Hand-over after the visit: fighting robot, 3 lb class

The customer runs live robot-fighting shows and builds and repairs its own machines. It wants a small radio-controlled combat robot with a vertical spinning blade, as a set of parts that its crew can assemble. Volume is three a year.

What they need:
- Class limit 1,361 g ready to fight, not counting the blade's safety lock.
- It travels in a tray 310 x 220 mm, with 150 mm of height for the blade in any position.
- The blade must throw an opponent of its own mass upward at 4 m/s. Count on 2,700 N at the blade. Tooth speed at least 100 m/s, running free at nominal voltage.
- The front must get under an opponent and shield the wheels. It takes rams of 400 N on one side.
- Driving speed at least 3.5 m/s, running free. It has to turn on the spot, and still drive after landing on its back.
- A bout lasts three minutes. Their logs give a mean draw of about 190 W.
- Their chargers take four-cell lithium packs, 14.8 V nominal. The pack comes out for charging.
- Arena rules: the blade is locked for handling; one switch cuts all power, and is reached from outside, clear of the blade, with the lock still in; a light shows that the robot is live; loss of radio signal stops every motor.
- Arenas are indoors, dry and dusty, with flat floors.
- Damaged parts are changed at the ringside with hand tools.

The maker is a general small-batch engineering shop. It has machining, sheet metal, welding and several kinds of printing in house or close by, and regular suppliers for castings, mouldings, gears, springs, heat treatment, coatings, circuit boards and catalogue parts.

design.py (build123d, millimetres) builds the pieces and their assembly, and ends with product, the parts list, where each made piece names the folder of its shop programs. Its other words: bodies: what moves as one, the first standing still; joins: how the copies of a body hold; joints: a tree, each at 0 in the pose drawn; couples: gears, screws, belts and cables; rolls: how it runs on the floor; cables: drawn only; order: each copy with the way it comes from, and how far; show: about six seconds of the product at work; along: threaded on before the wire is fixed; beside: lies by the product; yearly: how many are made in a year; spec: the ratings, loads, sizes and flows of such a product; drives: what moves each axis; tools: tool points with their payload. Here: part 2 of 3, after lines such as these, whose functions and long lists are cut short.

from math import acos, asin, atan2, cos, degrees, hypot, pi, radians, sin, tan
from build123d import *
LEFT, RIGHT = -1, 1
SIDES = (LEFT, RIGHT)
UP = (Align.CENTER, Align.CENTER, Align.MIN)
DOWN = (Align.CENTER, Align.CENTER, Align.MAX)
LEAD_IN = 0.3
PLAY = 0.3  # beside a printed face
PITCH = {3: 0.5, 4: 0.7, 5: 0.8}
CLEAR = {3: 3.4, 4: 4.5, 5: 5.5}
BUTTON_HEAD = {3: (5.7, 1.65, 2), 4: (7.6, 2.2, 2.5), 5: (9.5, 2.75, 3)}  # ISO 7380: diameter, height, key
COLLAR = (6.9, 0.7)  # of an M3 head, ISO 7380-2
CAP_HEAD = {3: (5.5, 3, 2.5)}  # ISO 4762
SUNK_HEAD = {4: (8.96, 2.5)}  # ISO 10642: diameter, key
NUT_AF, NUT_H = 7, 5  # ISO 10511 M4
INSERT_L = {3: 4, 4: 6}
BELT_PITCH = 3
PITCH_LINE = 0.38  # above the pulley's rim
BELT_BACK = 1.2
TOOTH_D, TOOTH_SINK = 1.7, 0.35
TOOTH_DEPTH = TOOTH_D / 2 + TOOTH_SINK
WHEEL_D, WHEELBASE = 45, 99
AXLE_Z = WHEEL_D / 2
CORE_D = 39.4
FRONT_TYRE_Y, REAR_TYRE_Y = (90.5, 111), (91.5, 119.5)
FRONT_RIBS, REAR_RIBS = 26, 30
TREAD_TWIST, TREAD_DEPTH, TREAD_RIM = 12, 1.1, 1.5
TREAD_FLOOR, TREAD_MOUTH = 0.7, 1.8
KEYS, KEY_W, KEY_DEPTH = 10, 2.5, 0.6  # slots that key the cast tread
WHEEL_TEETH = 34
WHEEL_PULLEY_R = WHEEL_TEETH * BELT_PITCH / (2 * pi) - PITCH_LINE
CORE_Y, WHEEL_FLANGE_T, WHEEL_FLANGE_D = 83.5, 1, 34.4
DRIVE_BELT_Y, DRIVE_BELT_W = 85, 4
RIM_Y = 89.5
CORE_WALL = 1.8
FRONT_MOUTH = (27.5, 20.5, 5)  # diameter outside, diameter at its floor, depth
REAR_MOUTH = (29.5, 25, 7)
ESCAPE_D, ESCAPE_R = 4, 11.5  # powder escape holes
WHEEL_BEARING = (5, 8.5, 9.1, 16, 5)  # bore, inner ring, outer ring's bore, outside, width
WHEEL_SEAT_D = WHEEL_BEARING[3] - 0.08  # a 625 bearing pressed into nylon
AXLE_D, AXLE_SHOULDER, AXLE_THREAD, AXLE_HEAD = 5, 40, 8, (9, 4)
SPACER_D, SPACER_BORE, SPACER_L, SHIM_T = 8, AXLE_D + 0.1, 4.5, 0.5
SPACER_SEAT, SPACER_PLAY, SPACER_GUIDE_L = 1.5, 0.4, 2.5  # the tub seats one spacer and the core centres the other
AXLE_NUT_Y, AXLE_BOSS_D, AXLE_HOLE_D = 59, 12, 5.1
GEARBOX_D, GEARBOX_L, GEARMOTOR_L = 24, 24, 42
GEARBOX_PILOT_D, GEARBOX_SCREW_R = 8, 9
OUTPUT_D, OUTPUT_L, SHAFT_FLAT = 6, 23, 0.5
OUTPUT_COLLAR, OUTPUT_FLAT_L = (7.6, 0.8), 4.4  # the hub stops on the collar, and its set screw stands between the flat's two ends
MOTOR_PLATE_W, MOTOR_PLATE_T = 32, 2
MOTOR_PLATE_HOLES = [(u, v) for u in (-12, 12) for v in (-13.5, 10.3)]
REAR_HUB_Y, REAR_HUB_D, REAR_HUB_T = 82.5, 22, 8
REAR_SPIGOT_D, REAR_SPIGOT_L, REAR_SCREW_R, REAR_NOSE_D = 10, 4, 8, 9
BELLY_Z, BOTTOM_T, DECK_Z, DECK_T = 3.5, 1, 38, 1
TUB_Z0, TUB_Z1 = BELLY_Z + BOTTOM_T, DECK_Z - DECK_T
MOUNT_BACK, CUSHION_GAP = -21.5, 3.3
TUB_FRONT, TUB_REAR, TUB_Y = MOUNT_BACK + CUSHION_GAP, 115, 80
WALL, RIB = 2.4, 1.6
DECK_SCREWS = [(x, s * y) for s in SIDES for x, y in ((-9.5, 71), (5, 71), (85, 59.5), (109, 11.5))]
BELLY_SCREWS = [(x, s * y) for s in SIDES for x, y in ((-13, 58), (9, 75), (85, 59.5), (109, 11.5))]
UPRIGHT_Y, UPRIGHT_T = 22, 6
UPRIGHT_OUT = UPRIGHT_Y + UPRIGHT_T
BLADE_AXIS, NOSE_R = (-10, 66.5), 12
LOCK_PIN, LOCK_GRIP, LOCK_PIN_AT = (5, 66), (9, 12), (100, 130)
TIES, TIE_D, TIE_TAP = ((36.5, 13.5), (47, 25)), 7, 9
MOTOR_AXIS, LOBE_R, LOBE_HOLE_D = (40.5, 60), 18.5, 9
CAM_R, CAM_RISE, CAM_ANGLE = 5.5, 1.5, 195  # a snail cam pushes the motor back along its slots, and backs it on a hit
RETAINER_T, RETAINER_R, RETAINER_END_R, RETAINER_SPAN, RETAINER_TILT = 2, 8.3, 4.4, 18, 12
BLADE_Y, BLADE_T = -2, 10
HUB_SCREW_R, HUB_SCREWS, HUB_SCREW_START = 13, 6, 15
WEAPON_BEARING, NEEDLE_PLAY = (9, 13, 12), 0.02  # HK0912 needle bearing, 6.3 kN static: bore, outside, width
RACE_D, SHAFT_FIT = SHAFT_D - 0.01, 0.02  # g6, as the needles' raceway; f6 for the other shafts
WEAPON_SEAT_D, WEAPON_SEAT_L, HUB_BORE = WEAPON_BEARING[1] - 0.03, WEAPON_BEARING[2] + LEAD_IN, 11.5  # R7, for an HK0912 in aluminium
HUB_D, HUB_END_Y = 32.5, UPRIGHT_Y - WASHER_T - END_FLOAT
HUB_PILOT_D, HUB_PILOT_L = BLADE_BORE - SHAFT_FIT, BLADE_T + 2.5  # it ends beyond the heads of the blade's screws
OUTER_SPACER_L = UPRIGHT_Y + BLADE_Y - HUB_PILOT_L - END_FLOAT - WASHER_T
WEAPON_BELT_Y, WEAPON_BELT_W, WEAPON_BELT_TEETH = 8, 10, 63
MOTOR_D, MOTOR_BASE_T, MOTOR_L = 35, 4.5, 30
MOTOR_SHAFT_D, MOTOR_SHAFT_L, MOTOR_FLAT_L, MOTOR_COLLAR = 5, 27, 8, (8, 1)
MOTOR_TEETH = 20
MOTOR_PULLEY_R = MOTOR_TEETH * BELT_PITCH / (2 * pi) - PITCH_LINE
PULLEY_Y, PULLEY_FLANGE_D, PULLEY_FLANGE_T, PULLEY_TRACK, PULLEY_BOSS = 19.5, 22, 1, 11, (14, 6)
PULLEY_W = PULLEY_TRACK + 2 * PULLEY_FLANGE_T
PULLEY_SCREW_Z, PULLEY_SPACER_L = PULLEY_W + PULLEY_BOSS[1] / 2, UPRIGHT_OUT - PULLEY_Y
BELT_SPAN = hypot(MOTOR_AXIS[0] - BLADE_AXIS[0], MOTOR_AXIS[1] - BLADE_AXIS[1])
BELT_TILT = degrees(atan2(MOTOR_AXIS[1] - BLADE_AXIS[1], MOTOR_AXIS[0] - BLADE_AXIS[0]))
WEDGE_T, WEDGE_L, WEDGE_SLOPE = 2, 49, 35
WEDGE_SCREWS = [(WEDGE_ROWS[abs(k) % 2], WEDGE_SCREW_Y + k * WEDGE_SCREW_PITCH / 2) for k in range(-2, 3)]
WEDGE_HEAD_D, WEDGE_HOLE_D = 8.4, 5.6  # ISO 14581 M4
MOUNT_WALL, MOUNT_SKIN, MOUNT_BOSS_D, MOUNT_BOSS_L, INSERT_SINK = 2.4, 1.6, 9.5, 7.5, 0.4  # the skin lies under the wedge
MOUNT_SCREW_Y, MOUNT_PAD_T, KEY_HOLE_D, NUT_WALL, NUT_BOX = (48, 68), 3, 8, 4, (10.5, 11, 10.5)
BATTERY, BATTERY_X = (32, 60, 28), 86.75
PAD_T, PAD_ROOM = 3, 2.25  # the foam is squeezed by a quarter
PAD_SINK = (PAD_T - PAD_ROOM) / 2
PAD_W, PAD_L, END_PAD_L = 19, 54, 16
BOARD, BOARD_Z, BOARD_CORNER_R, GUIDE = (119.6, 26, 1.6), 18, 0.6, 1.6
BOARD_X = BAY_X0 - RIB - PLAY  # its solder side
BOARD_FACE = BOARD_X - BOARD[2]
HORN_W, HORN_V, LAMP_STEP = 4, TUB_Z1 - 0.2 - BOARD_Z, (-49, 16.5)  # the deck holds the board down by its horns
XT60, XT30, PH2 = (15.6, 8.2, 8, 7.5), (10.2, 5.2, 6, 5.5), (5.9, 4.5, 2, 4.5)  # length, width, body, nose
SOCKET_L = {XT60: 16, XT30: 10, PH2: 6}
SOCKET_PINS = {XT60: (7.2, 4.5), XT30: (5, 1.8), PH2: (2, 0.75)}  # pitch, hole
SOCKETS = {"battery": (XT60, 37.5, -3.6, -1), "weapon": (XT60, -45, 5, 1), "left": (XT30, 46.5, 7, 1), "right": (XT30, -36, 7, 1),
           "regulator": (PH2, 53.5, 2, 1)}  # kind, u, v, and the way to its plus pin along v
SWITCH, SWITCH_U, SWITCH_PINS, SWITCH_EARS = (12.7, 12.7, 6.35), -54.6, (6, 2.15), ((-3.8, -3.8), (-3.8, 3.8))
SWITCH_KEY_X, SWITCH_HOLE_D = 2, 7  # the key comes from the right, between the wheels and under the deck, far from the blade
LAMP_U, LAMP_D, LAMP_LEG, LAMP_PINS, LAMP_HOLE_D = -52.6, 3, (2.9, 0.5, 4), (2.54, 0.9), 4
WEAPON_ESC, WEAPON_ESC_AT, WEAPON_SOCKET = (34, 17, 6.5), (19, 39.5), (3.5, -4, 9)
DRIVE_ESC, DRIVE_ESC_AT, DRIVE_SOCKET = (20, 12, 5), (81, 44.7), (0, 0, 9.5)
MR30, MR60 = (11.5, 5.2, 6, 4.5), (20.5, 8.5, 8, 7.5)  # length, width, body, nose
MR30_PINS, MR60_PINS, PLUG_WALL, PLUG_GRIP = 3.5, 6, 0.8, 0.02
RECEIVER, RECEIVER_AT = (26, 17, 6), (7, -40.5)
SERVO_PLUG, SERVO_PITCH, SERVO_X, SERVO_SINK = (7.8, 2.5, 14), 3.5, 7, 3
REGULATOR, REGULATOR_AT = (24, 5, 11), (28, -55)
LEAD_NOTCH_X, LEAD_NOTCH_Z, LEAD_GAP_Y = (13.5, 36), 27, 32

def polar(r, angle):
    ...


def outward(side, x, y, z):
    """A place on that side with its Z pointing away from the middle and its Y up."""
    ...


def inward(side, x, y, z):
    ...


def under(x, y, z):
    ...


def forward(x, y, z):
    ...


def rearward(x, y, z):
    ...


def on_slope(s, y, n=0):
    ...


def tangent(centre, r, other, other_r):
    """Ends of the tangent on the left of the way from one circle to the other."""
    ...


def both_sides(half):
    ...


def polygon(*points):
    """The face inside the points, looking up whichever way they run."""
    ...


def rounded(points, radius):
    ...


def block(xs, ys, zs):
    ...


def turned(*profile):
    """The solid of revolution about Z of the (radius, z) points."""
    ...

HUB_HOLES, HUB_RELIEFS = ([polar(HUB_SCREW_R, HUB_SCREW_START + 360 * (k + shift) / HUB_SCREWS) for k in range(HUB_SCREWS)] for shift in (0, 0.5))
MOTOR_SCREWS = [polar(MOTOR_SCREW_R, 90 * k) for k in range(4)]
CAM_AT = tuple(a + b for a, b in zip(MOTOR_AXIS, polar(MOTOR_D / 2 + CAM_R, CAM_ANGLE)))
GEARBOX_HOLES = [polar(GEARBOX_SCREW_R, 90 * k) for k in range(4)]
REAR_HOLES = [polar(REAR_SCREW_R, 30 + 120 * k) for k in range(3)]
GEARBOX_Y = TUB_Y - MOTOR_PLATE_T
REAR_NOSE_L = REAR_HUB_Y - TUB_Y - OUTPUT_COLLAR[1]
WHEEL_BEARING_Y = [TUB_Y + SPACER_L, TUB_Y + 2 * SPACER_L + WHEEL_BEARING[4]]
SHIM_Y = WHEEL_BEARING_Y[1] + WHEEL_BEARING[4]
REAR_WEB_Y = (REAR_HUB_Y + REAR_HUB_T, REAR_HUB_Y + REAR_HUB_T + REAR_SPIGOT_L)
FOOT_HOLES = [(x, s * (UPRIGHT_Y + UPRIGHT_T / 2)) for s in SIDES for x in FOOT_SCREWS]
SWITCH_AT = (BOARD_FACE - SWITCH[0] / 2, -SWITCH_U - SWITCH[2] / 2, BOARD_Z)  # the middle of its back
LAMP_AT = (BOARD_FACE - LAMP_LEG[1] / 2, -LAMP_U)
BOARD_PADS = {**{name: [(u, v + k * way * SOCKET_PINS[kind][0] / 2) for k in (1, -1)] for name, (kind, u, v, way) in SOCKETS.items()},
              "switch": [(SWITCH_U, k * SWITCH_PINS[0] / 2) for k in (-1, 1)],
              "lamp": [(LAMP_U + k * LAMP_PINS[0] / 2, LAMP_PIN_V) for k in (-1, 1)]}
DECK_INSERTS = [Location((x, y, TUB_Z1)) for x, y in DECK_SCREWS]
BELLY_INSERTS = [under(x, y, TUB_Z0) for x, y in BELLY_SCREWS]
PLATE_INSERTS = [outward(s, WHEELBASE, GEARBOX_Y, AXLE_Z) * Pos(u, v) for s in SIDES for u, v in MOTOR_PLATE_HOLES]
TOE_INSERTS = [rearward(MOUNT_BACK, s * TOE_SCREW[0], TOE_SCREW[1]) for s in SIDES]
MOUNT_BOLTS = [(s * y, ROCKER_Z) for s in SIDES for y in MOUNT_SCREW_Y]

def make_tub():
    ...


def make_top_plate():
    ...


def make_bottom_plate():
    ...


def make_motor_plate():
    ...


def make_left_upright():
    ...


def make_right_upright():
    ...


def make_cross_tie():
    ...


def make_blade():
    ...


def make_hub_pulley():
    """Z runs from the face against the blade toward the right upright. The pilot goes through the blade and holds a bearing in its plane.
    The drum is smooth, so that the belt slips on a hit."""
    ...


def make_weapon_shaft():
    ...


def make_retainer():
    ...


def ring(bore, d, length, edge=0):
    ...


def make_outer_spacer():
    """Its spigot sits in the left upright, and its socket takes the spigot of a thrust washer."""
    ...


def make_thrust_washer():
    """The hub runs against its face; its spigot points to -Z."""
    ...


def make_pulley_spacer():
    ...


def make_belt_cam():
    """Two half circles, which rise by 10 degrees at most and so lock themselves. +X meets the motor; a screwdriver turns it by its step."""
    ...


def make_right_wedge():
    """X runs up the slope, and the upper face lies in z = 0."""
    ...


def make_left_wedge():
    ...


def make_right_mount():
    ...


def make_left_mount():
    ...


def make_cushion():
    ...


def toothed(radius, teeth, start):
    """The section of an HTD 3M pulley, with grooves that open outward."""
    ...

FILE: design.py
def core_blank(tyre_y):
    """Flange, toothed pulley and rim. The key slots stop short of the outer face."""
    with BuildPart() as core:
        with Locations((0, 0, CORE_Y)):
            Cylinder(WHEEL_FLANGE_D / 2, WHEEL_FLANGE_T, align=UP)
        with BuildSketch(Plane.XY.offset(CORE_Y + WHEEL_FLANGE_T)):
            add(toothed(WHEEL_PULLEY_R, WHEEL_TEETH, 90))
        extrude(amount=RIM_Y - CORE_Y - WHEEL_FLANGE_T)
        add(rim_blank(tyre_y))
    return core.part


def rim_blank(tyre_y):
    with BuildPart() as rim:
        with Locations((0, 0, RIM_Y)):
            Cylinder(CORE_D / 2, tyre_y[1] - RIM_Y, align=UP)
        with BuildSketch(Plane.XY.offset(tyre_y[0] + CORE_WALL)):
            with PolarLocations(CORE_D / 2, KEYS):
                Rectangle(2 * KEY_DEPTH, KEY_W)
        extrude(amount=tyre_y[1] - tyre_y[0] - 2 * CORE_WALL, mode=Mode.SUBTRACT)
    return rim.part


def make_front_core():
    face, (mouth, floor, depth) = FRONT_TYRE_Y[1], FRONT_MOUTH
    seat, width = WHEEL_SEAT_D / 2, WHEEL_BEARING[4]
    web = (WHEEL_BEARING_Y[0] + width, WHEEL_BEARING_Y[1])
    room = (seat + CORE_WALL, CORE_D / 2 - CORE_WALL)
    with BuildPart() as core:
        add(core_blank(FRONT_TYRE_Y))
        with BuildSketch(Plane.XZ):
            add(polygon((0, CORE_Y), (seat + 0.5, CORE_Y), (seat, CORE_Y + 0.5), (seat, web[0]), (seat - 1.5, web[0]), (seat - 1.5, web[1]), (seat, web[1]),
                        (seat, face - depth - LEAD_IN), (seat + LEAD_IN, face - depth), (floor / 2, face - depth), (mouth / 2, face), (0, face)))
            # Lightening chamber
            add(polygon((room[0], RIM_Y + CORE_WALL), (room[1], RIM_Y + CORE_WALL), (room[1], face - CORE_WALL), (mouth / 2 + 1, face - CORE_WALL),
                        (floor / 2 + 1, face - depth - CORE_WALL), (room[0], face - depth - CORE_WALL)))
        revolve(axis=Axis.Z, mode=Mode.SUBTRACT)
        # The ring that centres the spacer between the bearings
        with Locations((0, 0, sum(web) / 2)):
            Cylinder(seat, SPACER_GUIDE_L)
            Cylinder(SPACER_D / 2 + SPACER_PLAY, SPACER_GUIDE_L, mode=Mode.SUBTRACT)
        with Locations((0, 0, CORE_Y)), PolarLocations(ESCAPE_R, 6):
            Cylinder(ESCAPE_D / 2, RIM_Y + CORE_WALL + 1 - CORE_Y, align=UP, mode=Mode.SUBTRACT)
    return core.part


def make_rear_core():
    face, (mouth, throat, depth) = REAR_TYRE_Y[1], REAR_MOUTH
    pocket, spigot, room = REAR_HUB_D / 2 + PLAY, (REAR_SPIGOT_D + PLAY) / 2, CORE_D / 2 - CORE_WALL
    with BuildPart() as core:
        add(core_blank(REAR_TYRE_Y))
        with BuildSketch(Plane.XZ):
            add(polygon((0, CORE_Y), (pocket + 0.5, CORE_Y), (pocket, CORE_Y + 0.5), (pocket, REAR_WEB_Y[0]), (spigot + 0.5, REAR_WEB_Y[0]), (spigot, REAR_WEB_Y[0] + 0.5),
                        (spigot, REAR_WEB_Y[1]), (throat / 2, REAR_WEB_Y[1]), (throat / 2, face - depth), (mouth / 2, face), (0, face)))
        revolve(axis=Axis.Z, mode=Mode.SUBTRACT)
        # Pockets between six ribs, behind the lip
        with BuildSketch(Plane.XY.offset(RIM_Y + CORE_WALL + 1)):
            Circle(room)
            Circle(throat / 2 - 0.5, mode=Mode.SUBTRACT)
            with PolarLocations(throat / 2, 6):
                Rectangle(throat / 2, CORE_WALL, mode=Mode.SUBTRACT)
        extrude(amount=face - depth - RIM_Y - CORE_WALL - 1, mode=Mode.SUBTRACT)
        with BuildSketch(Plane.XZ):  # the lip is hollow
            add(polygon((throat / 2 + CORE_WALL, face - depth), (room, face - depth), (room, face - CORE_WALL), (mouth / 2 + 1, face - CORE_WALL)))
        revolve(axis=Axis.Z, mode=Mode.SUBTRACT)
        with Locations((0, 0, REAR_WEB_Y[0])), Locations(*REAR_HOLES):
            Cylinder(CLEAR[3] / 2, REAR_SPIGOT_L, align=UP, mode=Mode.SUBTRACT)
    return core.part


def tread(tyre_y, ribs):
    """The tyre's outside, solid: right-handed helical ribs that end in a smooth rim."""
    with BuildSketch() as section:
        Circle(WHEEL_D / 2)
        with PolarLocations(WHEEL_D / 2, ribs):
            add(polygon(*both_sides([(-TREAD_DEPTH, TREAD_FLOOR / 2), (0, TREAD_MOUTH / 2)])), mode=Mode.SUBTRACT)
    with BuildPart() as outside:
        add(Solid.extrude_linear_with_rotation(Pos(Z=tyre_y[0]) * section.face(), (0, 0, tyre_y[0]), (0, 0, tyre_y[1] - tyre_y[0] - TREAD_RIM), TREAD_TWIST))
        with Locations((0, 0, tyre_y[1])):
            Cylinder(WHEEL_D / 2 - 0.1, TREAD_RIM, align=DOWN)
    return outside.part


def tyre(tyre_y, ribs):
    outside = tread(tyre_y, ribs)
    with BuildPart() as part:
        add(outside)
        add(rim_blank(tyre_y), mode=Mode.SUBTRACT)
    return part.part


def make_front_tyre():
    return tyre(FRONT_TYRE_Y, FRONT_RIBS)


def make_rear_tyre():
    return tyre(REAR_TYRE_Y, REAR_RIBS)


def make_rear_hub():
    with BuildPart() as hub:
        Cylinder(REAR_HUB_D / 2, REAR_HUB_T, align=UP)
        Cylinder(REAR_SPIGOT_D / 2, REAR_HUB_T + REAR_SPIGOT_L, align=UP)
        chamfer(hub.faces().sort_by(Axis.Z)[-1].edges(), LEAD_IN)
        Cylinder(REAR_NOSE_D / 2, REAR_NOSE_L, align=DOWN)
        with Locations(under(0, 0, -REAR_NOSE_L)):
            CounterSinkHole(OUTPUT_D / 2, OUTPUT_D / 2 + LEAD_IN, counter_sink_angle=90)
        with Locations(*REAR_HOLES):
            Cylinder(1.5, REAR_HUB_T, align=UP, mode=Mode.SUBTRACT)
        with Locations(Location((0, 0, REAR_HUB_T / 2), (-90, 0, 0))):
            Cylinder(2, REAR_HUB_D, align=UP, mode=Mode.SUBTRACT)
    return hub.part


def make_axle_spacer():
    return ring(SPACER_BORE, SPACER_D, SPACER_L, LEAD_IN)


# ---------------------------------------------------------------- power board and battery pads

def board_outline():
    (u, v), (step_u, step_v) = (BOARD[0] / 2, BOARD[1] / 2), LAMP_STEP
    return rounded([(-u, -v), (u, -v), (u, HORN_V), (u - HORN_W, HORN_V), (u - HORN_W, v), (step_u, v), (step_u, step_v),
                    (HORN_W - u, step_v), (HORN_W - u, HORN_V), (-u, HORN_V)], BOARD_CORNER_R)


def make_power_board():
    holes = {**{name: SOCKET_PINS[kind][1] for name, (kind, *_) in SOCKETS.items()}, "switch": SWITCH_PINS[1], "lamp": LAMP_PINS[1]}
    with BuildPart() as board:
        with BuildSketch():
            add(board_outline())
            for name, d in holes.items():
                with Locations(*BOARD_PADS[name]):
                    Circle(d / 2, mode=Mode.SUBTRACT)
        extrude(amount=BOARD[2])
    return board.part


def pad(length):
    with BuildPart() as foam:
        with BuildSketch():
            RectangleRounded(length, PAD_W, 2)
        extrude(amount=PAD_T)
    return foam.part


def make_long_pad():
    return pad(PAD_L)


def make_end_pad():
    return pad(END_PAD_L)


# ---------------------------------------------------------------- bought parts

def hex_key(across, depth):
    return Solid.extrude(polygon(*[polar(across / 2 / cos(pi / 6), 60 * k) for k in range(6)]), (0, 0, -depth))


def lobed_key(across, depth):
    return Solid.extrude(polygon(*[polar(across / 2 * (1 if k % 4 < 2 else 0.72), 15 * k) for k in range(24)]), (0, 0, -depth))


def shank(d, length):
    return [(0, -length), (0.39 * d, -length), (d / 2, 0.12 * d - length)]


def dome_screw(d, length, head_d, head_h, rim_h, key):
    with BuildPart() as screw:
        with BuildSketch(Plane.XZ):
            with BuildLine():
                Polyline((0.25 * head_d, head_h), (0, head_h), *shank(d, length), (d / 2, 0), (head_d / 2, 0), (head_d / 2, rim_h))
                RadiusArc((head_d / 2, rim_h), (0.25 * head_d, head_h), -head_d / 2)
            make_face()
        revolve(axis=Axis.Z)
        with Locations((0, 0, head_h)):
            add(key, mode=Mode.SUBTRACT)
    return screw.part


def make_button_screw(d, length):
    head_d, head_h, key = BUTTON_HEAD[d]
    return dome_screw(d, length, head_d, head_h, 0.15 * head_h, hex_key(key, 0.65 * head_h))


def make_collar_screw(length):
    with BuildPart() as screw:
        add(make_button_screw(3, length))
        add(ring(3, *COLLAR))
    return screw.part


def make_deck_screw():
    return dome_screw(3, 6, 5.6, 2.4, 1.5, lobed_key(2.8, 1.2))  # ISO 14583, T10


def keyed(body, top, key):
    with BuildPart() as screw:
        add(body)
        with Locations((0, 0, top)):
            add(key, mode=Mode.SUBTRACT)
    return screw.part


def make_cap_screw(d, length):
    head_d, head_h, key = CAP_HEAD[d]
    return keyed(turned(*shank(d, length), (d / 2, 0), (head_d / 2, 0), (head_d / 2, head_h), (0, head_h)), head_h, hex_key(key, head_h / 2))


def sunk_screw(d, length, head_d, key):
    return keyed(turned(*shank(d, length), (d / 2, (d - head_d) / 2), (head_d / 2, 0), (0, 0)), 0, key)


def make_sunk_screw(d, length):
    return sunk_screw(d, length, SUNK_HEAD[d][0], hex_key(SUNK_HEAD[d][1], 0.4 * d))


def make_wedge_screw():
    return sunk_screw(4, 8, WEDGE_HEAD_D, lobed_key(3.95, 1.5))  # ISO 14581, T20


def make_set_screw(d, length):
    return keyed(turned(*shank(d, length), (d / 2, 0), (0, 0)), 0, hex_key(d / 2, d / 2))


def make_front_axle():
    head_d, head_h = AXLE_HEAD
    shoulder = (AXLE_D - SHAFT_FIT) / 2
    body = turned(*shank(4, AXLE_SHOULDER + AXLE_THREAD), (2, -AXLE_SHOULDER), (shoulder, -AXLE_SHOULDER), (shoulder, 0), (head_d / 2, 0),
                  (head_d / 2, head_h - LEAD_IN), (head_d / 2 - LEAD_IN, head_h), (0, head_h))
    return keyed(body, head_h, hex_key(2.5, 2.5))


def make_lock_nut():
    with BuildPart() as nut:
        with BuildSketch():
            RegularPolygon(NUT_AF / 2, 6, major_radius=False)
        extrude(amount=3.2)
        Cylinder(3.3, NUT_H, align=UP)
        Hole(2)
    return nut.part


def make_insert(d):
    with BuildPart() as insert:
        Cylinder((d + 1) / 2, INSERT_L[d], align=DOWN)
        Hole(d / 2)
    return insert.part


def belt(r0, r1, span, teeth, width):
    """A toothed belt round rims of radius r0 at the origin and r1 at x = span, with a gap between two teeth at its far end."""
    lean = asin((r0 - r1) / span)
    small, straight, large = (r1 + PITCH_LINE) * (pi / 2 - lean), span * cos(lean), (r0 + PITCH_LINE) * (pi / 2 + lean)

    def tooth(run):
        way, run = (1 if run >= 0 else -1), abs(run)
        on_small, on_straight = min(run, small), min(max(run - small, 0), straight)
        angle = on_small / (r1 + PITCH_LINE) + max(run - small - straight, 0) / (r0 + PITCH_LINE)
        radius = r1 + (r0 - r1) * on_straight / straight - TOOTH_SINK
        return (span * (1 - on_straight / straight) + radius * cos(angle), way * radius * sin(angle))

    with BuildPart() as part:
        with BuildSketch():
            for extra, mode in ((BELT_BACK, Mode.ADD), (0, Mode.SUBTRACT)):
                (a, b), (c, d) = tangent((0, 0), r0 + extra, (span, 0), r1 + extra), tangent((span, 0), r1 + extra, (0, 0), r0 + extra)
                with BuildLine():
                    Line(a, b)
                    ThreePointArc(b, (span + r1 + extra, 0), c)
                    Line(c, d)
                    ThreePointArc(d, (-r0 - extra, 0), a)
                make_face(mode=mode)
            with Locations(*[tooth((k + 0.5 - teeth // 2) * BELT_PITCH) for k in range(teeth)]):
                Circle(TOOTH_D / 2)
        extrude(amount=width)
    return part.part


def make_drive_belt():
    return belt(WHEEL_PULLEY_R, WHEEL_PULLEY_R, WHEELBASE, WHEEL_TEETH + 2 * WHEELBASE // BELT_PITCH, DRIVE_BELT_W)


def make_weapon_belt():
    return belt(HUB_D / 2 + TOOTH_DEPTH, MOTOR_PULLEY_R, BELT_SPAN, WEAPON_BELT_TEETH, WEAPON_BELT_W)


def make_motor_pulley():
    """A stock HTD 3M pulley, with flanges, and its set screw in the boss."""
    with BuildPart() as pulley:
        extrude(toothed(MOTOR_PULLEY_R, MOTOR_TEETH, 180 / MOTOR_TEETH), PULLEY_W, dir=(0, 0, 1))
        with Locations((0, 0, 0), (0, 0, PULLEY_W - PULLEY_FLANGE_T)):
            Cylinder(PULLEY_FLANGE_D / 2, PULLEY_FLANGE_T, align=UP)
        with Locations((0, 0, PULLEY_W)):
            Cylinder(PULLEY_BOSS[0] / 2, PULLEY_BOSS[1], align=UP)
        with Locations(under(0, 0, 0)):
            CounterSinkHole(MOTOR_SHAFT_D / 2, MOTOR_SHAFT_D / 2 + LEAD_IN, counter_sink_angle=90)
        with Locations(Location((0, 0, PULLEY_SCREW_Z), (-90, 0, 0))):
            Cylinder(2, PULLEY_BOSS[0], align=UP, mode=Mode.SUBTRACT)
    return pulley.part


def make_weapon_bearing():
    bore, d, width = WEAPON_BEARING
    return ring(bore + NEEDLE_PLAY, d, width, LEAD_IN)


def make_lock_pin():
    """A ball-lock pin. It goes through both uprights and stops the blade until the robot is armed."""
    (d, length), (grip_d, grip_l) = LOCK_PIN, LOCK_GRIP
    with BuildPart() as pin:
        add(turned((0, -length), (d / 2 - 0.5, -length), (d / 2, 0.5 - length), (d / 2, 0), (grip_d / 2, 0), (grip_d / 2, 2), (grip_d / 2 - 1.5, grip_l / 2),
                   (grip_d / 2 - 0.5, grip_l), (2, grip_l), (2, grip_l + 3), (0, grip_l + 3)))
        with Locations((0, 0, 6 - length)), PolarLocations(d / 2 - 0.4, 2, 90):
            Sphere(0.9)
    return pin.part


def flatted_shaft(d, z0, z1, flat, collar_z, collar):
    """flat: where it starts and ends; collar: diameter and thickness, under collar_z."""
    with BuildPart() as shaft:
        with Locations((0, 0, z0)):
            Cylinder(d / 2, z1 - z0, align=UP)
        chamfer(shaft.edges().sort_by(Axis.Z)[-1], LEAD_IN)
        add(block((-d, d), (d / 2 - SHAFT_FLAT, d), flat), mode=Mode.SUBTRACT)
        with Locations((0, 0, collar_z)):
            Cylinder(collar[0] / 2, collar[1] - 0.05, align=DOWN)
    return shaft.part


def make_gearmotor():
    with BuildPart() as case:
        Cylinder(GEARBOX_D / 2, GEARBOX_L, align=DOWN)
        Cylinder(GEARBOX_D / 2 - 0.5, GEARMOTOR_L, align=DOWN)
        chamfer(case.edges().sort_by(Axis.Z)[0], 1.5)
        Cylinder(GEARBOX_PILOT_D / 2, MOTOR_PLATE_T, align=UP)
        with Locations((0, 0, MOTOR_PLATE_T)):
            Hole(OUTPUT_D / 2 + 0.02, 14)
        with Locations(*GEARBOX_HOLES):
            Cylinder(1.5, 6, align=DOWN, mode=Mode.SUBTRACT)
    return case.part


def make_gearmotor_shaft():
    flat = [REAR_HUB_Y + REAR_HUB_T / 2 - GEARBOX_Y + k * OUTPUT_FLAT_L / 2 for k in (-1, 1)]
    return flatted_shaft(OUTPUT_D - SHAFT_FIT, MOTOR_PLATE_T - 14 + 0.05, OUTPUT_L, flat, MOTOR_PLATE_T + OUTPUT_COLLAR[1], OUTPUT_COLLAR)


def make_weapon_stator():
    """Z points along the shaft, from the mounting face."""
    with BuildPart() as stator:
        Cylinder(MOTOR_D / 2, MOTOR_BASE_T, align=DOWN)
        Cylinder(5, MOTOR_L - 4, align=DOWN)
        with Locations((0, 0, -MOTOR_BASE_T - 3)):
            Cylinder(14, 14, align=DOWN)  # the wound stack
        CounterBoreHole(MOTOR_SHAFT_D / 2 + 0.02, MOTOR_COLLAR[0] / 2 + 0.5, MOTOR_COLLAR[1])
        with Locations(*MOTOR_SCREWS):
            Cylinder(1.5, MOTOR_BASE_T, align=DOWN, mode=Mode.SUBTRACT)
    return stator.part


def make_weapon_rotor():
    r, rim = MOTOR_D / 2, -MOTOR_BASE_T - 0.7
    with BuildPart() as rotor:
        add(turned((0, -MOTOR_L), (r - 3, -MOTOR_L), (r, 3 - MOTOR_L), (r, rim), (r - 3, rim), (r - 3, 3.9 - MOTOR_L), (0, 3.9 - MOTOR_L)))
        for k in range(4):  # the rings round the can
            with Locations((0, 0, rim - 3 - 3.5 * k)):
                Torus(r, 0.3, mode=Mode.SUBTRACT)
        with Locations((0, 0, -MOTOR_L)), PolarLocations(9.5, 6):
            Cylinder(3, 4, align=UP, mode=Mode.SUBTRACT)
        add(flatted_shaft(MOTOR_SHAFT_D - SHAFT_FIT, -MOTOR_L, MOTOR_SHAFT_L, (MOTOR_SHAFT_L - MOTOR_FLAT_L, MOTOR_SHAFT_L), 0, MOTOR_COLLAR))
    return rotor.part


def sleeved(size, radius=1.5):
    with BuildPart() as unit:
        Box(*size, align=UP)
        fillet(unit.edges().filter_by(Axis.X), radius)
    return unit.part


def plug_section(length, width):
    """The keyed outline of the XT and MR plugs: two corners are cut off."""
    a, b, c = length / 2, width / 2, width / 4
    return polygon((-a, -b), (a - c, -b), (a, c - b), (a, b - c), (a - c, b), (-a, b))


def plug_nose(size, grip=0):
    length, width, _, nose = size
    return Solid.extrude(plug_section(length - 2 * PLUG_WALL + grip, width - 2 * PLUG_WALL + grip), (0, 0, -nose))


def make_controller(size, mouth, plug):
    with BuildPart() as unit:
        add(sleeved(size, 1))
        with Locations(mouth):
            add(Solid.extrude(plug_section(*plug[:2]), (0, 0, -plug[3] - PLUG_WALL)))
            add(plug_nose(plug), mode=Mode.SUBTRACT)
    return unit.part


def make_plug(size):
    with BuildPart() as plug:
        extrude(plug_section(*size[:2]), size[2])
        add(plug_nose(size, PLUG_GRIP))
    return plug.part


def make_socket(size):
    with BuildPart() as socket:
        extrude(plug_section(*size[:2]), -SOCKET_L[size])
        add(plug_nose(size), mode=Mode.SUBTRACT)
    return socket.part


SERVO_PLACES = [(SERVO_X, (1.5 - k) * SERVO_PITCH, RECEIVER[2] - SERVO_SINK) for k in range(4)]


def make_servo_plug(grip=PLUG_GRIP):
    with BuildPart() as part:
        extrude(plug_section(SERVO_PLUG[0] + grip, SERVO_PLUG[1] + grip), SERVO_PLUG[2])
    return part.part


def make_receiver():
    with BuildPart() as unit:
        add(sleeved(RECEIVER, 1))
        with Locations(*SERVO_PLACES):
            add(make_servo_plug(grip=0), mode=Mode.SUBTRACT)
    return unit.part


def make_battery():
    with BuildPart() as pack:
        Box(*BATTERY)
        fillet(pack.edges().filter_by(Axis.Y), 2)
    return pack.part


def make_switch():
    """Its two tabs, on the +X edge, are soldered into the board."""
    with BuildPart() as switch:
        Box(*SWITCH, align=UP)
        with Locations(*[(u, v, SWITCH[2]) for u, v in SWITCH_EARS]):
            CounterBoreHole(1.2, 2.1, 3.35)
        with Locations((SWITCH_KEY_X, 0, SWITCH[2])):  # the contact screw's socket
            add(hex_key(2.4, 2), mode=Mode.SUBTRACT)
    return switch.part


def make_lamp():
    with BuildPart() as lamp:
        Cylinder(LAMP_D / 2, 5.16, align=UP)
        fillet(lamp.edges().sort_by(Axis.Z)[-1], 1.4)
        Cylinder(1.9, 1, align=UP)
        Box(*LAMP_LEG, align=DOWN)
    return lamp.part


# ---------------------------------------------------------------- assembly

BLADE_X, BLADE_Z = BLADE_AXIS
MOTOR_X, MOTOR_Z = MOTOR_AXIS
BATTERY_Z = TUB_Z0 + PAD_ROOM + BATTERY[2] / 2


def leftward(x, y, z):
    """Z toward the robot's left, X to the rear, Y up."""
    return Location((x, y, z), (90, 0, 0))


def rightward(x, y, z):
    return Location((x, y, z), (-90, 0, 0))


MOTOR_PLACE = leftward(MOTOR_X, UPRIGHT_OUT, MOTOR_Z)
PULLEY_PLACE = leftward(MOTOR_X, PULLEY_Y, MOTOR_Z) * Rot(Z=BELT_TILT)
CAM_PLACE = leftward(CAM_AT[0], UPRIGHT_OUT + RETAINER_T, CAM_AT[1]) * Rot(Z=CAM_ANGLE - 180)
LOCK_PIN_TILT = degrees(asin((LOCK_GRIP[0] - LOCK_PIN[0]) / 2 / (LOCK_PIN[1] - 0.5 + 2)))
LOCK_PIN_PLACE = Location((*LOCK_PIN_AT, LOCK_GRIP[0] / 2), (0, 90 - LOCK_PIN_TILT, 0))
BOARD_PLACE = Location(Plane((BOARD_X, 0, BOARD_Z), x_dir=(0, -1, 0), z_dir=(-1, 0, 0)))
SOCKET_PLACES = {name: BOARD_PLACE * Pos(u, v, BOARD[2] + SOCKET_L[kind]) * Rot(Z=-90 * way) for name, (kind, u, v, way) in SOCKETS.items()}
WEAPON_ESC_PLACE = Location((*WEAPON_ESC_AT, TUB_Z0))
DRIVE_ESC_PLACES = [Location((DRIVE_ESC_AT[0], s * DRIVE_ESC_AT[1], TUB_Z0), (0, 0, s * 90)) for s in SIDES]
DRIVE_PLUG_PLACES = [place * Pos(*DRIVE_SOCKET) for place in DRIVE_ESC_PLACES]
WEAPON_PLUG_PLACE = WEAPON_ESC_PLACE * Pos(*WEAPON_SOCKET)
RECEIVER_PLACE = Location((*RECEIVER_AT, TUB_Z0))

if __name__ == "__main__":
    insert, button, lock_nut = make_insert(3), make_button_screw(3, 6), make_lock_nut()
    front_core, rear_core, front_tyre, rear_tyre = make_front_core(), make_rear_core(), make_front_tyre(), make_rear_tyre()
    drive_belt, long_pad, end_pad = make_drive_belt(), make_long_pad(), make_end_pad()
    weapon_bearing_y = (BLADE_Y - HUB_PILOT_L + LEAD_IN, HUB_END_Y - WEAPON_SEAT_L)
    retainers = [outward(s, BLADE_X, UPRIGHT_OUT, BLADE_Z) * Rot(Z=s * RETAINER_TILT) for s in SIDES]
    gearboxes = [outward(s, WHEELBASE, GEARBOX_Y, AXLE_Z) for s in SIDES]
    rear_hubs = [outward(s, WHEELBASE, REAR_HUB_Y, AXLE_Z) for s in SIDES]
    assembly = Compound(children=[
        Location() * make_tub(),  # Tub-1
        Location((0, 0, TUB_Z1)) * make_top_plate(),  # Top plate-1
        Location((0, 0, BELLY_Z)) * make_bottom_plate(),  # Bottom plate-1
        *[place * insert for place in DECK_INSERTS + BELLY_INSERTS + PLATE_INSERTS + TOE_INSERTS],  # Insert M3

        *[Location((x, y, DECK_Z)) * make_deck_screw() for x, y in DECK_SCREWS],  # Deck screw
        *[under(x, y, BELLY_Z) * button for x, y in BELLY_SCREWS],  # Belly screw
        *[under(x, y, BELLY_Z) * make_button_screw(3, 10) for x, y in FOOT_HOLES],  # Foot screw
        leftward(0, -UPRIGHT_Y, 0) * make_left_upright(),  # Left upright-1
        leftward(0, UPRIGHT_OUT, 0) * make_right_upright(),  # Right upright-1
        *[leftward(x, UPRIGHT_Y, z) * make_cross_tie() for x, z in TIES],  # Cross tie
        *[outward(s, x, UPRIGHT_OUT, z) * make_sunk_screw(4, 12) for s in SIDES for x, z in TIES],  # Tie screw
        leftward(BLADE_X, BLADE_Y, BLADE_Z) * make_blade(),  # Blade-1
        rightward(BLADE_X, BLADE_Y, BLADE_Z) * make_hub_pulley(),  # Hub pulley-1
        *[leftward(BLADE_X + u, BLADE_Y - BLADE_T, BLADE_Z + v) * make_button_screw(4, 16) for u, v in HUB_HOLES],  # Blade screw
        *[rightward(BLADE_X, y, BLADE_Z) * make_weapon_bearing() for y in weapon_bearing_y],  # Weapon bearing
        rightward(BLADE_X, -UPRIGHT_Y, BLADE_Z) * make_outer_spacer(),  # Outer spacer-1
        rightward(BLADE_X, OUTER_SPACER_L - UPRIGHT_Y, BLADE_Z) * make_thrust_washer(),  # Thrust washer-1
        leftward(BLADE_X, UPRIGHT_Y, BLADE_Z) * make_thrust_washer(),  # Thrust washer-2
        leftward(BLADE_X, UPRIGHT_OUT, BLADE_Z) * make_weapon_shaft(),  # Weapon shaft-1
        *[place * make_retainer() for place in retainers],  # Retainer
        *[place * Pos(Z=RETAINER_T) * make_button_screw(5, 8) for place in retainers],  # Shaft screw
        *[place * Pos(0, k * RETAINER_SPAN / 2, RETAINER_T) * make_button_screw(3, 8) for place in retainers for k in (1, -1)],  # Retainer screw
        MOTOR_PLACE * make_weapon_stator(),  # Weapon motor stator-1
        MOTOR_PLACE * Rot(Z=BELT_TILT) * make_weapon_rotor(),  # Weapon motor rotor-1
        *[MOTOR_PLACE * Pos(u, v, UPRIGHT_T) * make_collar_screw(10) for u, v in MOTOR_SCREWS],  # Weapon motor screw
        CAM_PLACE * make_belt_cam(),  # Belt cam-1
        rightward(CAM_AT[0], UPRIGHT_OUT + RETAINER_T, CAM_AT[1]) * make_button_screw(3, 8),  # Cam screw-1
        MOTOR_PLACE * make_pulley_spacer(),  # Pulley spacer-1
        PULLEY_PLACE * make_motor_pulley(),  # Motor pulley-1
        PULLEY_PLACE * rightward(0, MOTOR_SHAFT_D / 2 - SHAFT_FLAT - SHAFT_FIT / 2 + 5, PULLEY_SCREW_Z) * make_set_screw(4, 5),  # Pulley set screw-1
        leftward(BLADE_X, WEAPON_BELT_Y + WEAPON_BELT_W, BLADE_Z) * Rot(Z=BELT_TILT) * make_weapon_belt(),  # Weapon belt-1
        Location() * make_left_mount(),  # Left mount-1
        Location() * make_right_mount(),  # Right mount-1
        *[forward(MOUNT_BACK - MOUNT_PAD_T, y, z) * make_button_screw(4, 16) for y, z in MOUNT_BOLTS],  # Mount screw
        *[rearward(TUB_FRONT + NUT_WALL, y, z) * lock_nut for y, z in MOUNT_BOLTS],  # Mount nut
        *[place * make_cushion() for place in TOE_INSERTS],  # Cushion
        *[place * Pos(Z=CUSHION_GAP + WALL) * make_collar_screw(10) for place in TOE_INSERTS],  # Toe screw
        *[on_slope(at, s * y, -WEDGE_T - INSERT_SINK) * make_insert(4) for s in SIDES for at, y in WEDGE_SCREWS],  # Insert M4
        on_slope(0, 0) * make_left_wedge(),  # Left wedge-1
        on_slope(0, 0) * make_right_wedge(),  # Right wedge-1
        *[on_slope(at, s * y) * make_wedge_screw() for s in SIDES for at, y in WEDGE_SCREWS],  # Wedge screw
        *[place * make_motor_plate() for place in gearboxes],  # Motor plate
        *[place * make_gearmotor() for place in gearboxes],  # Gearmotor
        *[place * make_gearmotor_shaft() for place in gearboxes],  # Gearmotor shaft
        *[place * Pos(u, v, MOTOR_PLATE_T) * button for place in gearboxes for u, v in GEARBOX_HOLES + MOTOR_PLATE_HOLES],  # Motor plate screw
        *[place * make_rear_hub() for place in rear_hubs],  # Rear hub
        *[place * rightward(0, OUTPUT_D / 2 - SHAFT_FLAT - SHAFT_FIT / 2 + 8, REAR_HUB_T / 2) * make_set_screw(4, 8) for place in rear_hubs],  # Hub set screw
        *[outward(s, WHEELBASE, 0, AXLE_Z) * rear_core for s in SIDES],  # Rear core
        *[outward(s, WHEELBASE, 0, AXLE_Z) * rear_tyre for s in SIDES],  # Rear tyre
        *[outward(s, WHEELBASE, REAR_WEB_Y[1], AXLE_Z) * Pos(u, v) * make_cap_screw(3, 10) for s in SIDES for u, v in REAR_HOLES],  # Wheel screw
        *[outward(s, 0, 0, AXLE_Z) * front_core for s in SIDES],  # Front core
        *[outward(s, 0, 0, AXLE_Z) * front_tyre for s in SIDES],  # Front tyre
        *[outward(s, 0, y, AXLE_Z) * ring(*WHEEL_BEARING[:2], WHEEL_BEARING[4]) for s in SIDES for y in WHEEL_BEARING_Y],  # Wheel bearing inner
        *[outward(s, 0, y, AXLE_Z) * ring(*WHEEL_BEARING[2:], LEAD_IN) for s in SIDES for y in WHEEL_BEARING_Y],  # Wheel bearing outer
        *[outward(s, 0, y - SPACER_L, AXLE_Z) * make_axle_spacer() for s in SIDES for y in WHEEL_BEARING_Y],  # Axle spacer
        *[outward(s, 0, SHIM_Y, AXLE_Z) * ring(SPACER_BORE, SPACER_D, SHIM_T) for s in SIDES],  # Axle shim
        *[outward(s, 0, SHIM_Y + SHIM_T, AXLE_Z) * make_front_axle() for s in SIDES],  # Front axle
        *[inward(s, 0, AXLE_NUT_Y, AXLE_Z) * lock_nut for s in SIDES],  # Axle nut
        *[leftward(0, s * (DRIVE_BELT_Y + DRIVE_BELT_W / 2) + DRIVE_BELT_W / 2, AXLE_Z) * drive_belt for s in SIDES],  # Drive belt
        Location((BATTERY_X, 0, BATTERY_Z)) * make_battery(),  # Battery-1
        *[Location((BATTERY_X, 0, BATTERY_Z), (0, 90 * k, 90)) * Pos(Z=BATTERY[0 if k % 2 else 2] / 2 - PAD_SINK) * long_pad for k in range(4)],  # Long pad
        *[outward(s, BATTERY_X + 4, BATTERY[1] / 2 - PAD_SINK, BATTERY_Z - 2) * end_pad for s in SIDES],  # End pad
        BOARD_PLACE * make_power_board(),  # Power board-1
        Location(SWITCH_AT, (-90, 0, 0)) * make_switch(),  # Power switch-1
        Location((*LAMP_AT, BOARD_Z + LAMP_STEP[1]), (0, 0, 90)) * make_lamp(),  # Power lamp-1
        SOCKET_PLACES["battery"] * make_socket(XT60),  # Battery socket-1
        SOCKET_PLACES["battery"] * make_plug(XT60),  # Battery plug-1
        SOCKET_PLACES["weapon"] * make_socket(XT60),  # Weapon supply socket-1
        SOCKET_PLACES["weapon"] * make_plug(XT60),  # Weapon supply plug-1
        *[SOCKET_PLACES[name] * make_socket(XT30) for name in ("left", "right")],  # Drive supply socket
        *[SOCKET_PLACES[name] * make_plug(XT30) for name in ("left", "right")],  # Drive supply plug
        SOCKET_PLACES["regulator"] * make_socket(PH2),  # Regulator socket-1
        SOCKET_PLACES["regulator"] * make_plug(PH2),  # Regulator plug-1
        WEAPON_ESC_PLACE * make_controller(WEAPON_ESC, WEAPON_SOCKET, MR60),  # Weapon controller-1
        *[place * make_controller(DRIVE_ESC, DRIVE_SOCKET, MR30) for place in DRIVE_ESC_PLACES],  # Drive controller
        WEAPON_PLUG_PLACE * make_plug(MR60),  # Weapon plug-1
        *[place * make_plug(MR30) for place in DRIVE_PLUG_PLACES],  # Drive plug
        RECEIVER_PLACE * make_receiver(),  # Receiver-1
        *[RECEIVER_PLACE * Pos(*at) * make_servo_plug() for at in SERVO_PLACES],  # Servo plug
        Location((*REGULATOR_AT, TUB_Z0)) * sleeved(REGULATOR, 1),  # Regulator-1
        LOCK_PIN_PLACE * make_lock_pin(),  # Lock pin-1
    ])


# ---------------------------------------------------------------- product

def copies(name, first, last=None):
    return [f"{name}-{k}" for k in range(first, (last or first) + 1)]


def of_side(name, side, count=1):
    """The copies on that side, where each side has so many."""
    first = 1 + count * (side == RIGHT)
    return copies(name, first, first + count - 1)


def made(name, material, finish, **more):
    return {name: {"folder": name.lower().replace(" ", "_"), "material": material, "finish": finish, **more}}


def thread(d, start, end, male=False):
    return {"male": male, "d": d, "pitch": PITCH[d], "from": list(start), "to": list(end)}


def screw(name, d=None, start=0, end=0):
    return {"bought": name, "finish": "blackened steel", **({"material": "steel", "threads": [thread(d, (0, 0, start), (0, 0, end), True)]} if d else {})}


def unit(name, grams, finish, **more):
    return {"bought": name, "grams": grams, "finish": finish, **more}


def put(names, way=None, travel=20, **more):
    return {"put": names if isinstance(names, list) else [names], **({"from": list(way), "travel": travel} if way else {}), **more}


ABOVE, BELOW, AHEAD, REAR = (0, 0, 1), (0, 0, -1), (-1, 0, 0), (1, 0, 0)
OFF_SLOPE = (-sin(radians(WEDGE_SLOPE)), 0, cos(radians(WEDGE_SLOPE)))
BOARD_SOCKETS = ["Battery socket-1", "Weapon supply socket-1", *copies("Drive supply socket", 1, 2), "Regulator socket-1"]
BOARD_PARTS = [*BOARD_SOCKETS, "Power switch-1", "Power lamp-1"]
SIDE_NAME = {LEFT: "left", RIGHT: "right"}
NYLON, BLACK_ANODISE, TITANIUM = "#202022 plastic", "black anodised", "#5c5c57 titanium"
WEAPON_MOTOR = "brushless outrunner motor 3530, 2100 rpm/V, 14.8 V 600 W"
GEARMOTOR = "brushless gear motor 24 mm, 1500 rpm/V, 13.5:1, 14.8 V 120 W"


def drive_side_steps(s):
    name, out, back = SIDE_NAME[s], (0, s, 0), (0, -s, 0)
    one = lambda piece: of_side(piece, s)
    inner, outer, spacers, screws = of_side("Wheel bearing inner", s, 2), of_side("Wheel bearing outer", s, 2), of_side("Axle spacer", s, 2), of_side("Motor plate screw", s, 8)
    return [
        {"group": f"{name} gearmotor", "steps": [put(one("Gearmotor") + one("Gearmotor shaft")), put(one("Motor plate"), out, 30), put(screws[:4], out)]},
        put(f"@{name} gearmotor", out, 50), put(screws[4:], out),
        put(one("Rear hub"), out, 25), put(one("Hub set screw"), ABOVE),
        {"group": f"{name} rear wheel", "steps": [put(one("Rear core")), put(one("Rear tyre"), in_place="poured")]},
        put(f"@{name} rear wheel", out, 25), put(of_side("Wheel screw", s, 3), out, 40),
        {"group": f"{name} front wheel", "steps": [put(one("Front core")), put(one("Front tyre"), in_place="poured"), put([inner[0], outer[0]], back), put(spacers[1], out, 30),
                                                   put([inner[1], outer[1]], out, 25)]},
        # Without its axle the wheel comes in 8 behind its place, where the belt is slack enough to pass the flange, and is then drawn forward
        put(spacers[0], out), put(one("Drive belt"), in_place="wound"), put(f"@{name} front wheel", path=[[0, s * 1.5, 0], [8, 0, 0], [0, s * 30, 0]]),
        {"group": f"{name} axle", "steps": [put(one("Front axle")), put(one("Axle shim"), back, 55)]}, put(f"@{name} axle", out, 65),
    ]


def mount_steps(s):
    name = SIDE_NAME[s]
    return [{"group": f"{name} mount", "steps": [put(f"{name.capitalize()} mount-1"), put(of_side("Insert M4", s, 5), OFF_SLOPE),
                                                 put(f"Insert M3-{25 + (s == RIGHT)}", REAR), put(of_side("Cushion", s), REAR)]},
            put(f"@{name} mount", AHEAD, 30), put(of_side("Mount screw", s, 2), AHEAD, 50), put(of_side("Toe screw", s), path=[[10.5, 0, 0], [0, 0, 20]])]


def wedge_steps(s):
    return [put(f"{SIDE_NAME[s].capitalize()} wedge-1", OFF_SLOPE, 30), put(of_side("Wedge screw", s, 5), OFF_SLOPE)]


def wire(d, colour, *points):
    """Each point is a place and the way that the wire runs there."""
    return {"d": d, "finish": f"{colour} rubber", "through": [["frame", list(at), list(way)] for at, way in points]}


def plug_pin(name, pole):
    """Where that wire leaves its plug on the power board."""
    kind, (u, v) = SOCKETS[name][0], BOARD_PADS[name][pole]
    return (BOARD_FACE - SOCKET_L[kind] - kind[2], -u, BOARD_Z + v)


def top_of(place, x, height):
    return tuple(round(v, 2) for v in (place * Pos(x, 0, height)).position)


TO_RIGHT, TO_LEFT = (0, 1, 0), (0, -1, 0)
AWG14, AWG16, AWG20, AWG22, AWG26, SERVO_LEAD = 3.4, 2.6, 1.7, 1.5, 1.1, 1.4  # over the silicone
POLES = list(enumerate(("red", "black")))
SERVO_TOPS = [top_of(RECEIVER_PLACE * Pos(*at), 0, SERVO_PLUG[2]) for at in SERVO_PLACES]
DRIVE_ESC_X, WEAPON_ESC_X = DRIVE_ESC_AT[0] - DRIVE_ESC[1] / 2, WEAPON_ESC_AT[0] - WEAPON_ESC[0] / 2
ESC_Z, LEAD_Y, OVER_Z = TUB_Z0 + 2.5, (UPRIGHT_OUT + LEAD_GAP_Y) / 2, TUB_Z1 - 2.5  # leads from the rear pass over the board
DRIVE_ESC_TOP = TUB_Z0 + DRIVE_ESC[2]
REGULATOR_X = [REGULATOR_AT[0] + k * REGULATOR[0] / 2 for k in (-1, 1)]


def u_turn(start, pin):
    """The way of a lead that runs forward at start, round a half circle and rearward into its plug."""
    across = [b - a for a, b in zip(start[1:], pin[1:])]
    nose = (start[0] - hypot(*across) / 2, start[1] + across[0] / 2, start[2] + across[1] / 2)
    return [(start, AHEAD), (nose, (0, *across)), ((start[0], *pin[1:]), REAR), (pin, REAR)]


def drive_lead(name, y, pole, colour):
    pin = plug_pin(name, pole)
    return wire(AWG20, colour, ((DRIVE_ESC_X + 1, y, DRIVE_ESC_TOP), ABOVE), ((DRIVE_ESC_X + 1, y, OVER_Z - 7), ABOVE), ((DRIVE_ESC_X - 6, y, OVER_Z), AHEAD),
                *u_turn((pin[0] - 8, y, OVER_Z), pin))


def power_wires(pole, colour):
    battery, weapon = plug_pin("battery", pole), plug_pin("weapon", pole)
    battery_y, battery_x = -40.5 + 3 * pole, 78.5 - 3 * pole
    return [
        wire(AWG16, colour, ((battery_x, -BATTERY[1] / 2, OVER_Z - 2), TO_LEFT), ((battery_x + battery_y + BATTERY[1] / 2, battery_y, OVER_Z - 0.5), AHEAD),
             *u_turn((battery[0] - 1, battery_y, OVER_Z), battery)),
        wire(AWG16, colour, *u_turn((WEAPON_ESC_X, 33 + 3 * pole, ESC_Z), weapon)),
        drive_lead("left", -52.3 - 2 * pole, pole, colour),
        drive_lead("right", 43 + 2 * pole, pole, colour),
        wire(AWG26, colour, ((REGULATOR_X[1], REGULATOR_AT[1], 13.5 - 3 * pole), REAR), (plug_pin("regulator", pole), REAR)),
    ]


def weapon_phase(k):
    entry = polar(MOTOR_D / 2, 236 + 18 * k)
    pin = top_of(WEAPON_PLUG_PLACE, k * MR60_PINS, MR60[2])
    return wire(AWG14, "black", (pin, ABOVE), ((pin[0] + 3, LEAD_Y, TUB_Z1 - 1), (0.35, 0, 1)), ((MOTOR_X + entry[0], LEAD_Y, MOTOR_Z + entry[1]), (-entry[0], 0, -entry[1])))


def drive_phase(place, k):
    """Its arch is the slack that lets the plug be pulled."""
    entry = polar(GEARBOX_D / 2 - 0.5, 115)
    x, y, z = top_of(place, k * MR30_PINS, MR30[2])
    return wire(AWG22, "black", ((x, y, z), ABOVE), ((x, y, OVER_Z - 7), ABOVE), ((x + 7, y, OVER_Z), REAR), ((WHEELBASE + entry[0], y, AXLE_Z + entry[1]), (1, 0, -0.6)))


def servo_run(k, y, z):
    """Up from the receiver, and rearward under the deck."""
    x = SERVO_TOPS[k][0]
    return [(SERVO_TOPS[k], ABOVE), ((x + 11, y, z), REAR)]


def servo_down(y):
    """Over the board and down to a drive controller."""
    return [((DRIVE_ESC_X + 1, y, OVER_Z - 7), BELOW), ((DRIVE_ESC_X + 1, y, DRIVE_ESC_TOP), BELOW)]


# Supply rails and what they feed:
#   14.8 V, 56 A for two seconds: battery, XT60 plug, power board, 50 A fuse, screw switch in the plus line. The switch is the stop: it cuts all three drives.
#     The pack has no protection board, as is usual in this sport: the controllers cut off at 3.2 V a cell, and it is taken out to be charged.
#     weapon motor: 60 A controller limited to 40 A, fed by 16 AWG and an XT60 plug; three 14 AWG phases and an MR60 plug
#     left and right gearmotor: a 20 A controller each, limited to 8 A, fed by 20 AWG and an XT30 plug; three 22 AWG phases and an MR30 plug
#     power lamp, 5 mA, on the board and out through the deck; regulator, behind a 1 A fuse: 26 AWG and a PH plug
#   5 V, 1 A: regulator, servo lead, receiver. One servo lead from the receiver to each controller; loss of signal stops all motors.
#   The motors are sensorless and brake electrically: there are no encoders, brakes or fans.
#   No wire is soldered to the board, and each is laid in from above, so any unit comes out by its plugs.
CABLES = [
    *[cable for pole, colour in POLES for cable in power_wires(pole, colour)],
    *[weapon_phase(k) for k in (-1, 0, 1)],
    *[drive_phase(place, k) for place in DRIVE_PLUG_PLACES for k in (-1, 0, 1)],
    wire(SERVO_LEAD, "white", *servo_run(0, -32, 31), ((53.5, -32, 31), REAR), ((59.5, -26, 31), TO_RIGHT), ((59.5, 26, 31), TO_RIGHT), ((53.5, 32, 28), (-1, 0, -1)),
         ((47, 32, 14), (-0.5, 0, -1)), ((WEAPON_ESC_X + WEAPON_ESC[0], 33, ESC_Z), AHEAD)),
    wire(SERVO_LEAD, "white", *servo_run(1, -34, 33), ((53, -34, 33), REAR), ((61, -26, 33), TO_RIGHT), ((61, 28, 33), TO_RIGHT), ((69, 37, 33.5), REAR), *servo_down(37)),
    wire(SERVO_LEAD, "white", *servo_run(2, -46, 34), ((DRIVE_ESC_X - 6, -46, OVER_Z), REAR), *servo_down(-46)),
    wire(SERVO_LEAD, "red", ((REGULATOR_X[0], REGULATOR_AT[1], 12), AHEAD), ((REGULATOR_X[0] - 8, -51, 20), ABOVE), ((REGULATOR_X[0] - 11, -48, 27), (0, 0.3, 1)),
         ((SERVO_TOPS[3][0] - 5, -46, 31), REAR), (SERVO_TOPS[3], BELOW)),
]

product = {
    "name": "3 lb combat robot with a vertical spinner",
    "yearly": 3,
    "pieces": {
        **made("Tub", "PA12", NYLON),
        **made("Top plate", "aluminium 7075-T6", "#444446 anodised aluminium"),
        **made("Bottom plate", "aluminium 7075-T6", BLACK_ANODISE),
        **made("Motor plate", "aluminium 6061-T6", BLACK_ANODISE),
        **made("Left upright", "aluminium 6061-T6", BLACK_ANODISE),
        **made("Right upright", "aluminium 6061-T6", BLACK_ANODISE),
        **made("Cross tie", "aluminium 6061-T6", BLACK_ANODISE),
        **made("Blade", "wear steel 450 HB", "#262628 paint"),
        **made("Hub pulley", "aluminium 6061-T6", BLACK_ANODISE),
        **made("Weapon shaft", "case-hardening steel 16MnCr5", "steel"),
        **made("Retainer", "titanium grade 2", TITANIUM),
        **made("Belt cam", "titanium grade 2", TITANIUM),
        **made("Outer spacer", "aluminium 7075-T6", BLACK_ANODISE),
        **made("Thrust washer", "phosphor bronze", "bronze"),
        **made("Pulley spacer", "aluminium 7075-T6", "aluminium"),
        **made("Left wedge", "titanium grade 5", TITANIUM),
        **made("Right wedge", "titanium grade 5", TITANIUM),
        **made("Left mount", "PA12", "#1e2226 plastic"),
        **made("Right mount", "PA12", "#1e2226 plastic"),
        **made("Cushion", "rubber NR", "black rubber"),
        **made("Front core", "PA12", "#333333 plastic"),
        **made("Rear core", "PA12", "#333333 plastic"),
        **made("Front tyre", "rubber", "#3a3a3a rubber"),
        **made("Rear tyre", "rubber", "#3a3a3a rubber"),
        **made("Rear hub", "aluminium 6061-T6", BLACK_ANODISE),
        **made("Axle spacer", "aluminium 7075-T6", "aluminium"),
        **made("Power board", "FR4", "green plastic"),
        **made("Long pad", "foam", "dark grey foam"),
        **made("End pad", "foam", "dark grey foam"),
        "Insert M3": {"bought": "INSERT M3x4"},
        "Insert M4": {"bought": "INSERT M4x6"},
        # Every screw that has no lock nut is set with medium threadlocker
        "Deck screw": screw("ISO14583 hexalobular pan head screw M3x6", 3, 0, -6),
        "Wedge screw": screw("ISO14581 hexalobular countersunk screw M4x8", 4, -2.2, -8),
        "Front axle": screw(f"socket shoulder screw {AXLE_D}x{AXLE_SHOULDER} M4", 4, -AXLE_SHOULDER, -AXLE_SHOULDER - AXLE_THREAD),
        "Belly screw": screw("ISO7380 M3x6"),
        "Foot screw": screw("ISO7380 M3x10"),
        "Tie screw": screw("ISO10642 M4x12"),
        "Blade screw": screw("ISO7380 M4x16"),
        "Shaft screw": screw("ISO7380 M5x8"),
        "Retainer screw": screw("ISO7380 M3x8"),
        "Cam screw": screw("ISO7380 M3x8"),
        "Mount screw": screw("ISO7380 M4x16"),
        "Toe screw": screw("flanged button head socket screw M3x10 with nylon patch, ISO 7380-2", 3, 0, -10),
        "Weapon motor screw": screw("flanged button head socket screw M3x10, ISO 7380-2", 3, 0, -10),
        "Motor plate screw": screw("ISO7380 M3x6"),
        "Wheel screw": screw("ISO4762 M3x10"),
        "Pulley set screw": screw("ISO4026 M4x5"),
        "Hub set screw": screw("ISO4026 M4x8"),
        "Axle nut": {"bought": "ISO10511 M4"},
        "Mount nut": {"bought": "ISO10511 M4"},
        "Lock pin": unit("ball-lock pin 5 x 60", 13, "steel", material="stainless steel"),
        "Axle shim": {"bought": "shim washer 5 x 8 x 0.5", "material": "steel", "finish": "steel"},
        "Weapon bearing": unit("drawn cup needle roller bearing HK0912", 4.6, "steel", material="steel"),
        "Wheel bearing inner": unit("BEARING 625", 1.4, "steel"),
        "Wheel bearing outer": unit("BEARING 625", 3.5, "black rubber", material="steel"),
        "Motor pulley": unit("timing pulley HTD 3M, 20 teeth, for a 10 wide belt, bore 5", 9, "aluminium", material="aluminium",
                             threads=[thread(4, (0, PULLEY_BOSS[0] / 2, PULLEY_SCREW_Z), (0, MOTOR_SHAFT_D / 2 - SHAFT_FLAT, PULLEY_SCREW_Z))]),
        "Weapon belt": unit("timing belt HTD 189-3M, 10 wide", 4, "black rubber", material="rubber"),
        "Drive belt": unit("timing belt HTD 300-3M, 4 wide", 3, "black rubber", material="rubber"),
        "Weapon motor stator": unit(WEAPON_MOTOR, 42, "aluminium", threads=[thread(3, (*at, 0), (*at, -MOTOR_BASE_T)) for at in MOTOR_SCREWS]),
        "Weapon motor rotor": unit(WEAPON_MOTOR, 36, "aluminium"),
        "Gearmotor": unit(GEARMOTOR, 42, "steel", threads=[thread(3, (*at, 0), (*at, -6)) for at in GEARBOX_HOLES]),
        "Gearmotor shaft": unit(GEARMOTOR, 7, "steel"),
        "Battery": unit("lithium polymer battery pack 4S 14.8 V 850 mAh 75C", 96, "#2f4f8f plastic"),
        "Battery plug": unit("XT60 plug 60 A, battery side", 3.5, "yellow plastic"),
        "Battery socket": unit("XT60 board socket 60 A, with pins", 3.5, "yellow plastic"),
        "Weapon supply socket": unit("XT60 board socket 60 A, with sleeves", 3.5, "yellow plastic"),
        "Weapon supply plug": unit("XT60 plug 60 A, controller side", 3.5, "yellow plastic"),
        "Drive supply socket": unit("XT30 board socket 30 A", 1, "yellow plastic"),
        "Drive supply plug": unit("XT30 plug 30 A", 1, "yellow plastic"),
        "Regulator socket": unit("JST PH two-pole board socket 2 A", 0.1, "white plastic"),
        "Regulator plug": unit("JST PH two-pole plug 2 A", 0.1, "white plastic"),
        "Power switch": unit("screw-operated power switch 40 A, 100 A peak", 2.2, "white plastic"),
        "Power lamp": {"bought": "LED 3", "finish": "red plastic"},
        "Weapon controller": unit("brushless speed controller 4S 60 A with low-voltage cut-off and MR60 socket", 13, "black plastic"),
        "Drive controller": unit("reversing brushless speed controller 4S 20 A with low-voltage cut-off and MR30 socket", 4, "#1f6f4f plastic"),
        "Weapon plug": unit("MR60 three-pole plug 60 A", 4, "yellow plastic"),
        "Drive plug": unit("MR30 three-pole plug 30 A", 1.2, "yellow plastic"),
        "Receiver": unit("2.4 GHz radio receiver, 4 channels, 5 V, with failsafe", 3, "black plastic"),
        "Servo plug": unit("three-pole servo plug", 0.3, "black plastic"),
        "Regulator": unit("step-down regulator module 14.8 V to 5 V 1 A", 3, "#1f6f4f plastic"),
    },
    "bodies": {
        "frame": ["Tub-1"],
        "blade": ["Blade-1", "Hub pulley-1", *copies("Blade screw", 1, HUB_SCREWS), *copies("Weapon bearing", 1, 2)],
        "weapon rotor": ["Weapon motor rotor-1", "Motor pulley-1", "Pulley spacer-1", "Pulley set screw-1"],
        **{f"{SIDE_NAME[s]} rear wheel": [*[of_side(name, s)[0] for name in ("Rear core", "Rear tyre", "Rear hub", "Hub set screw", "Gearmotor shaft")], *of_side("Wheel screw", s, 3)] for s in SIDES},
        **{f"{SIDE_NAME[s]} front wheel": [*of_side("Front core", s), *of_side("Front tyre", s), *of_side("Wheel bearing outer", s, 2)] for s in SIDES},
    },
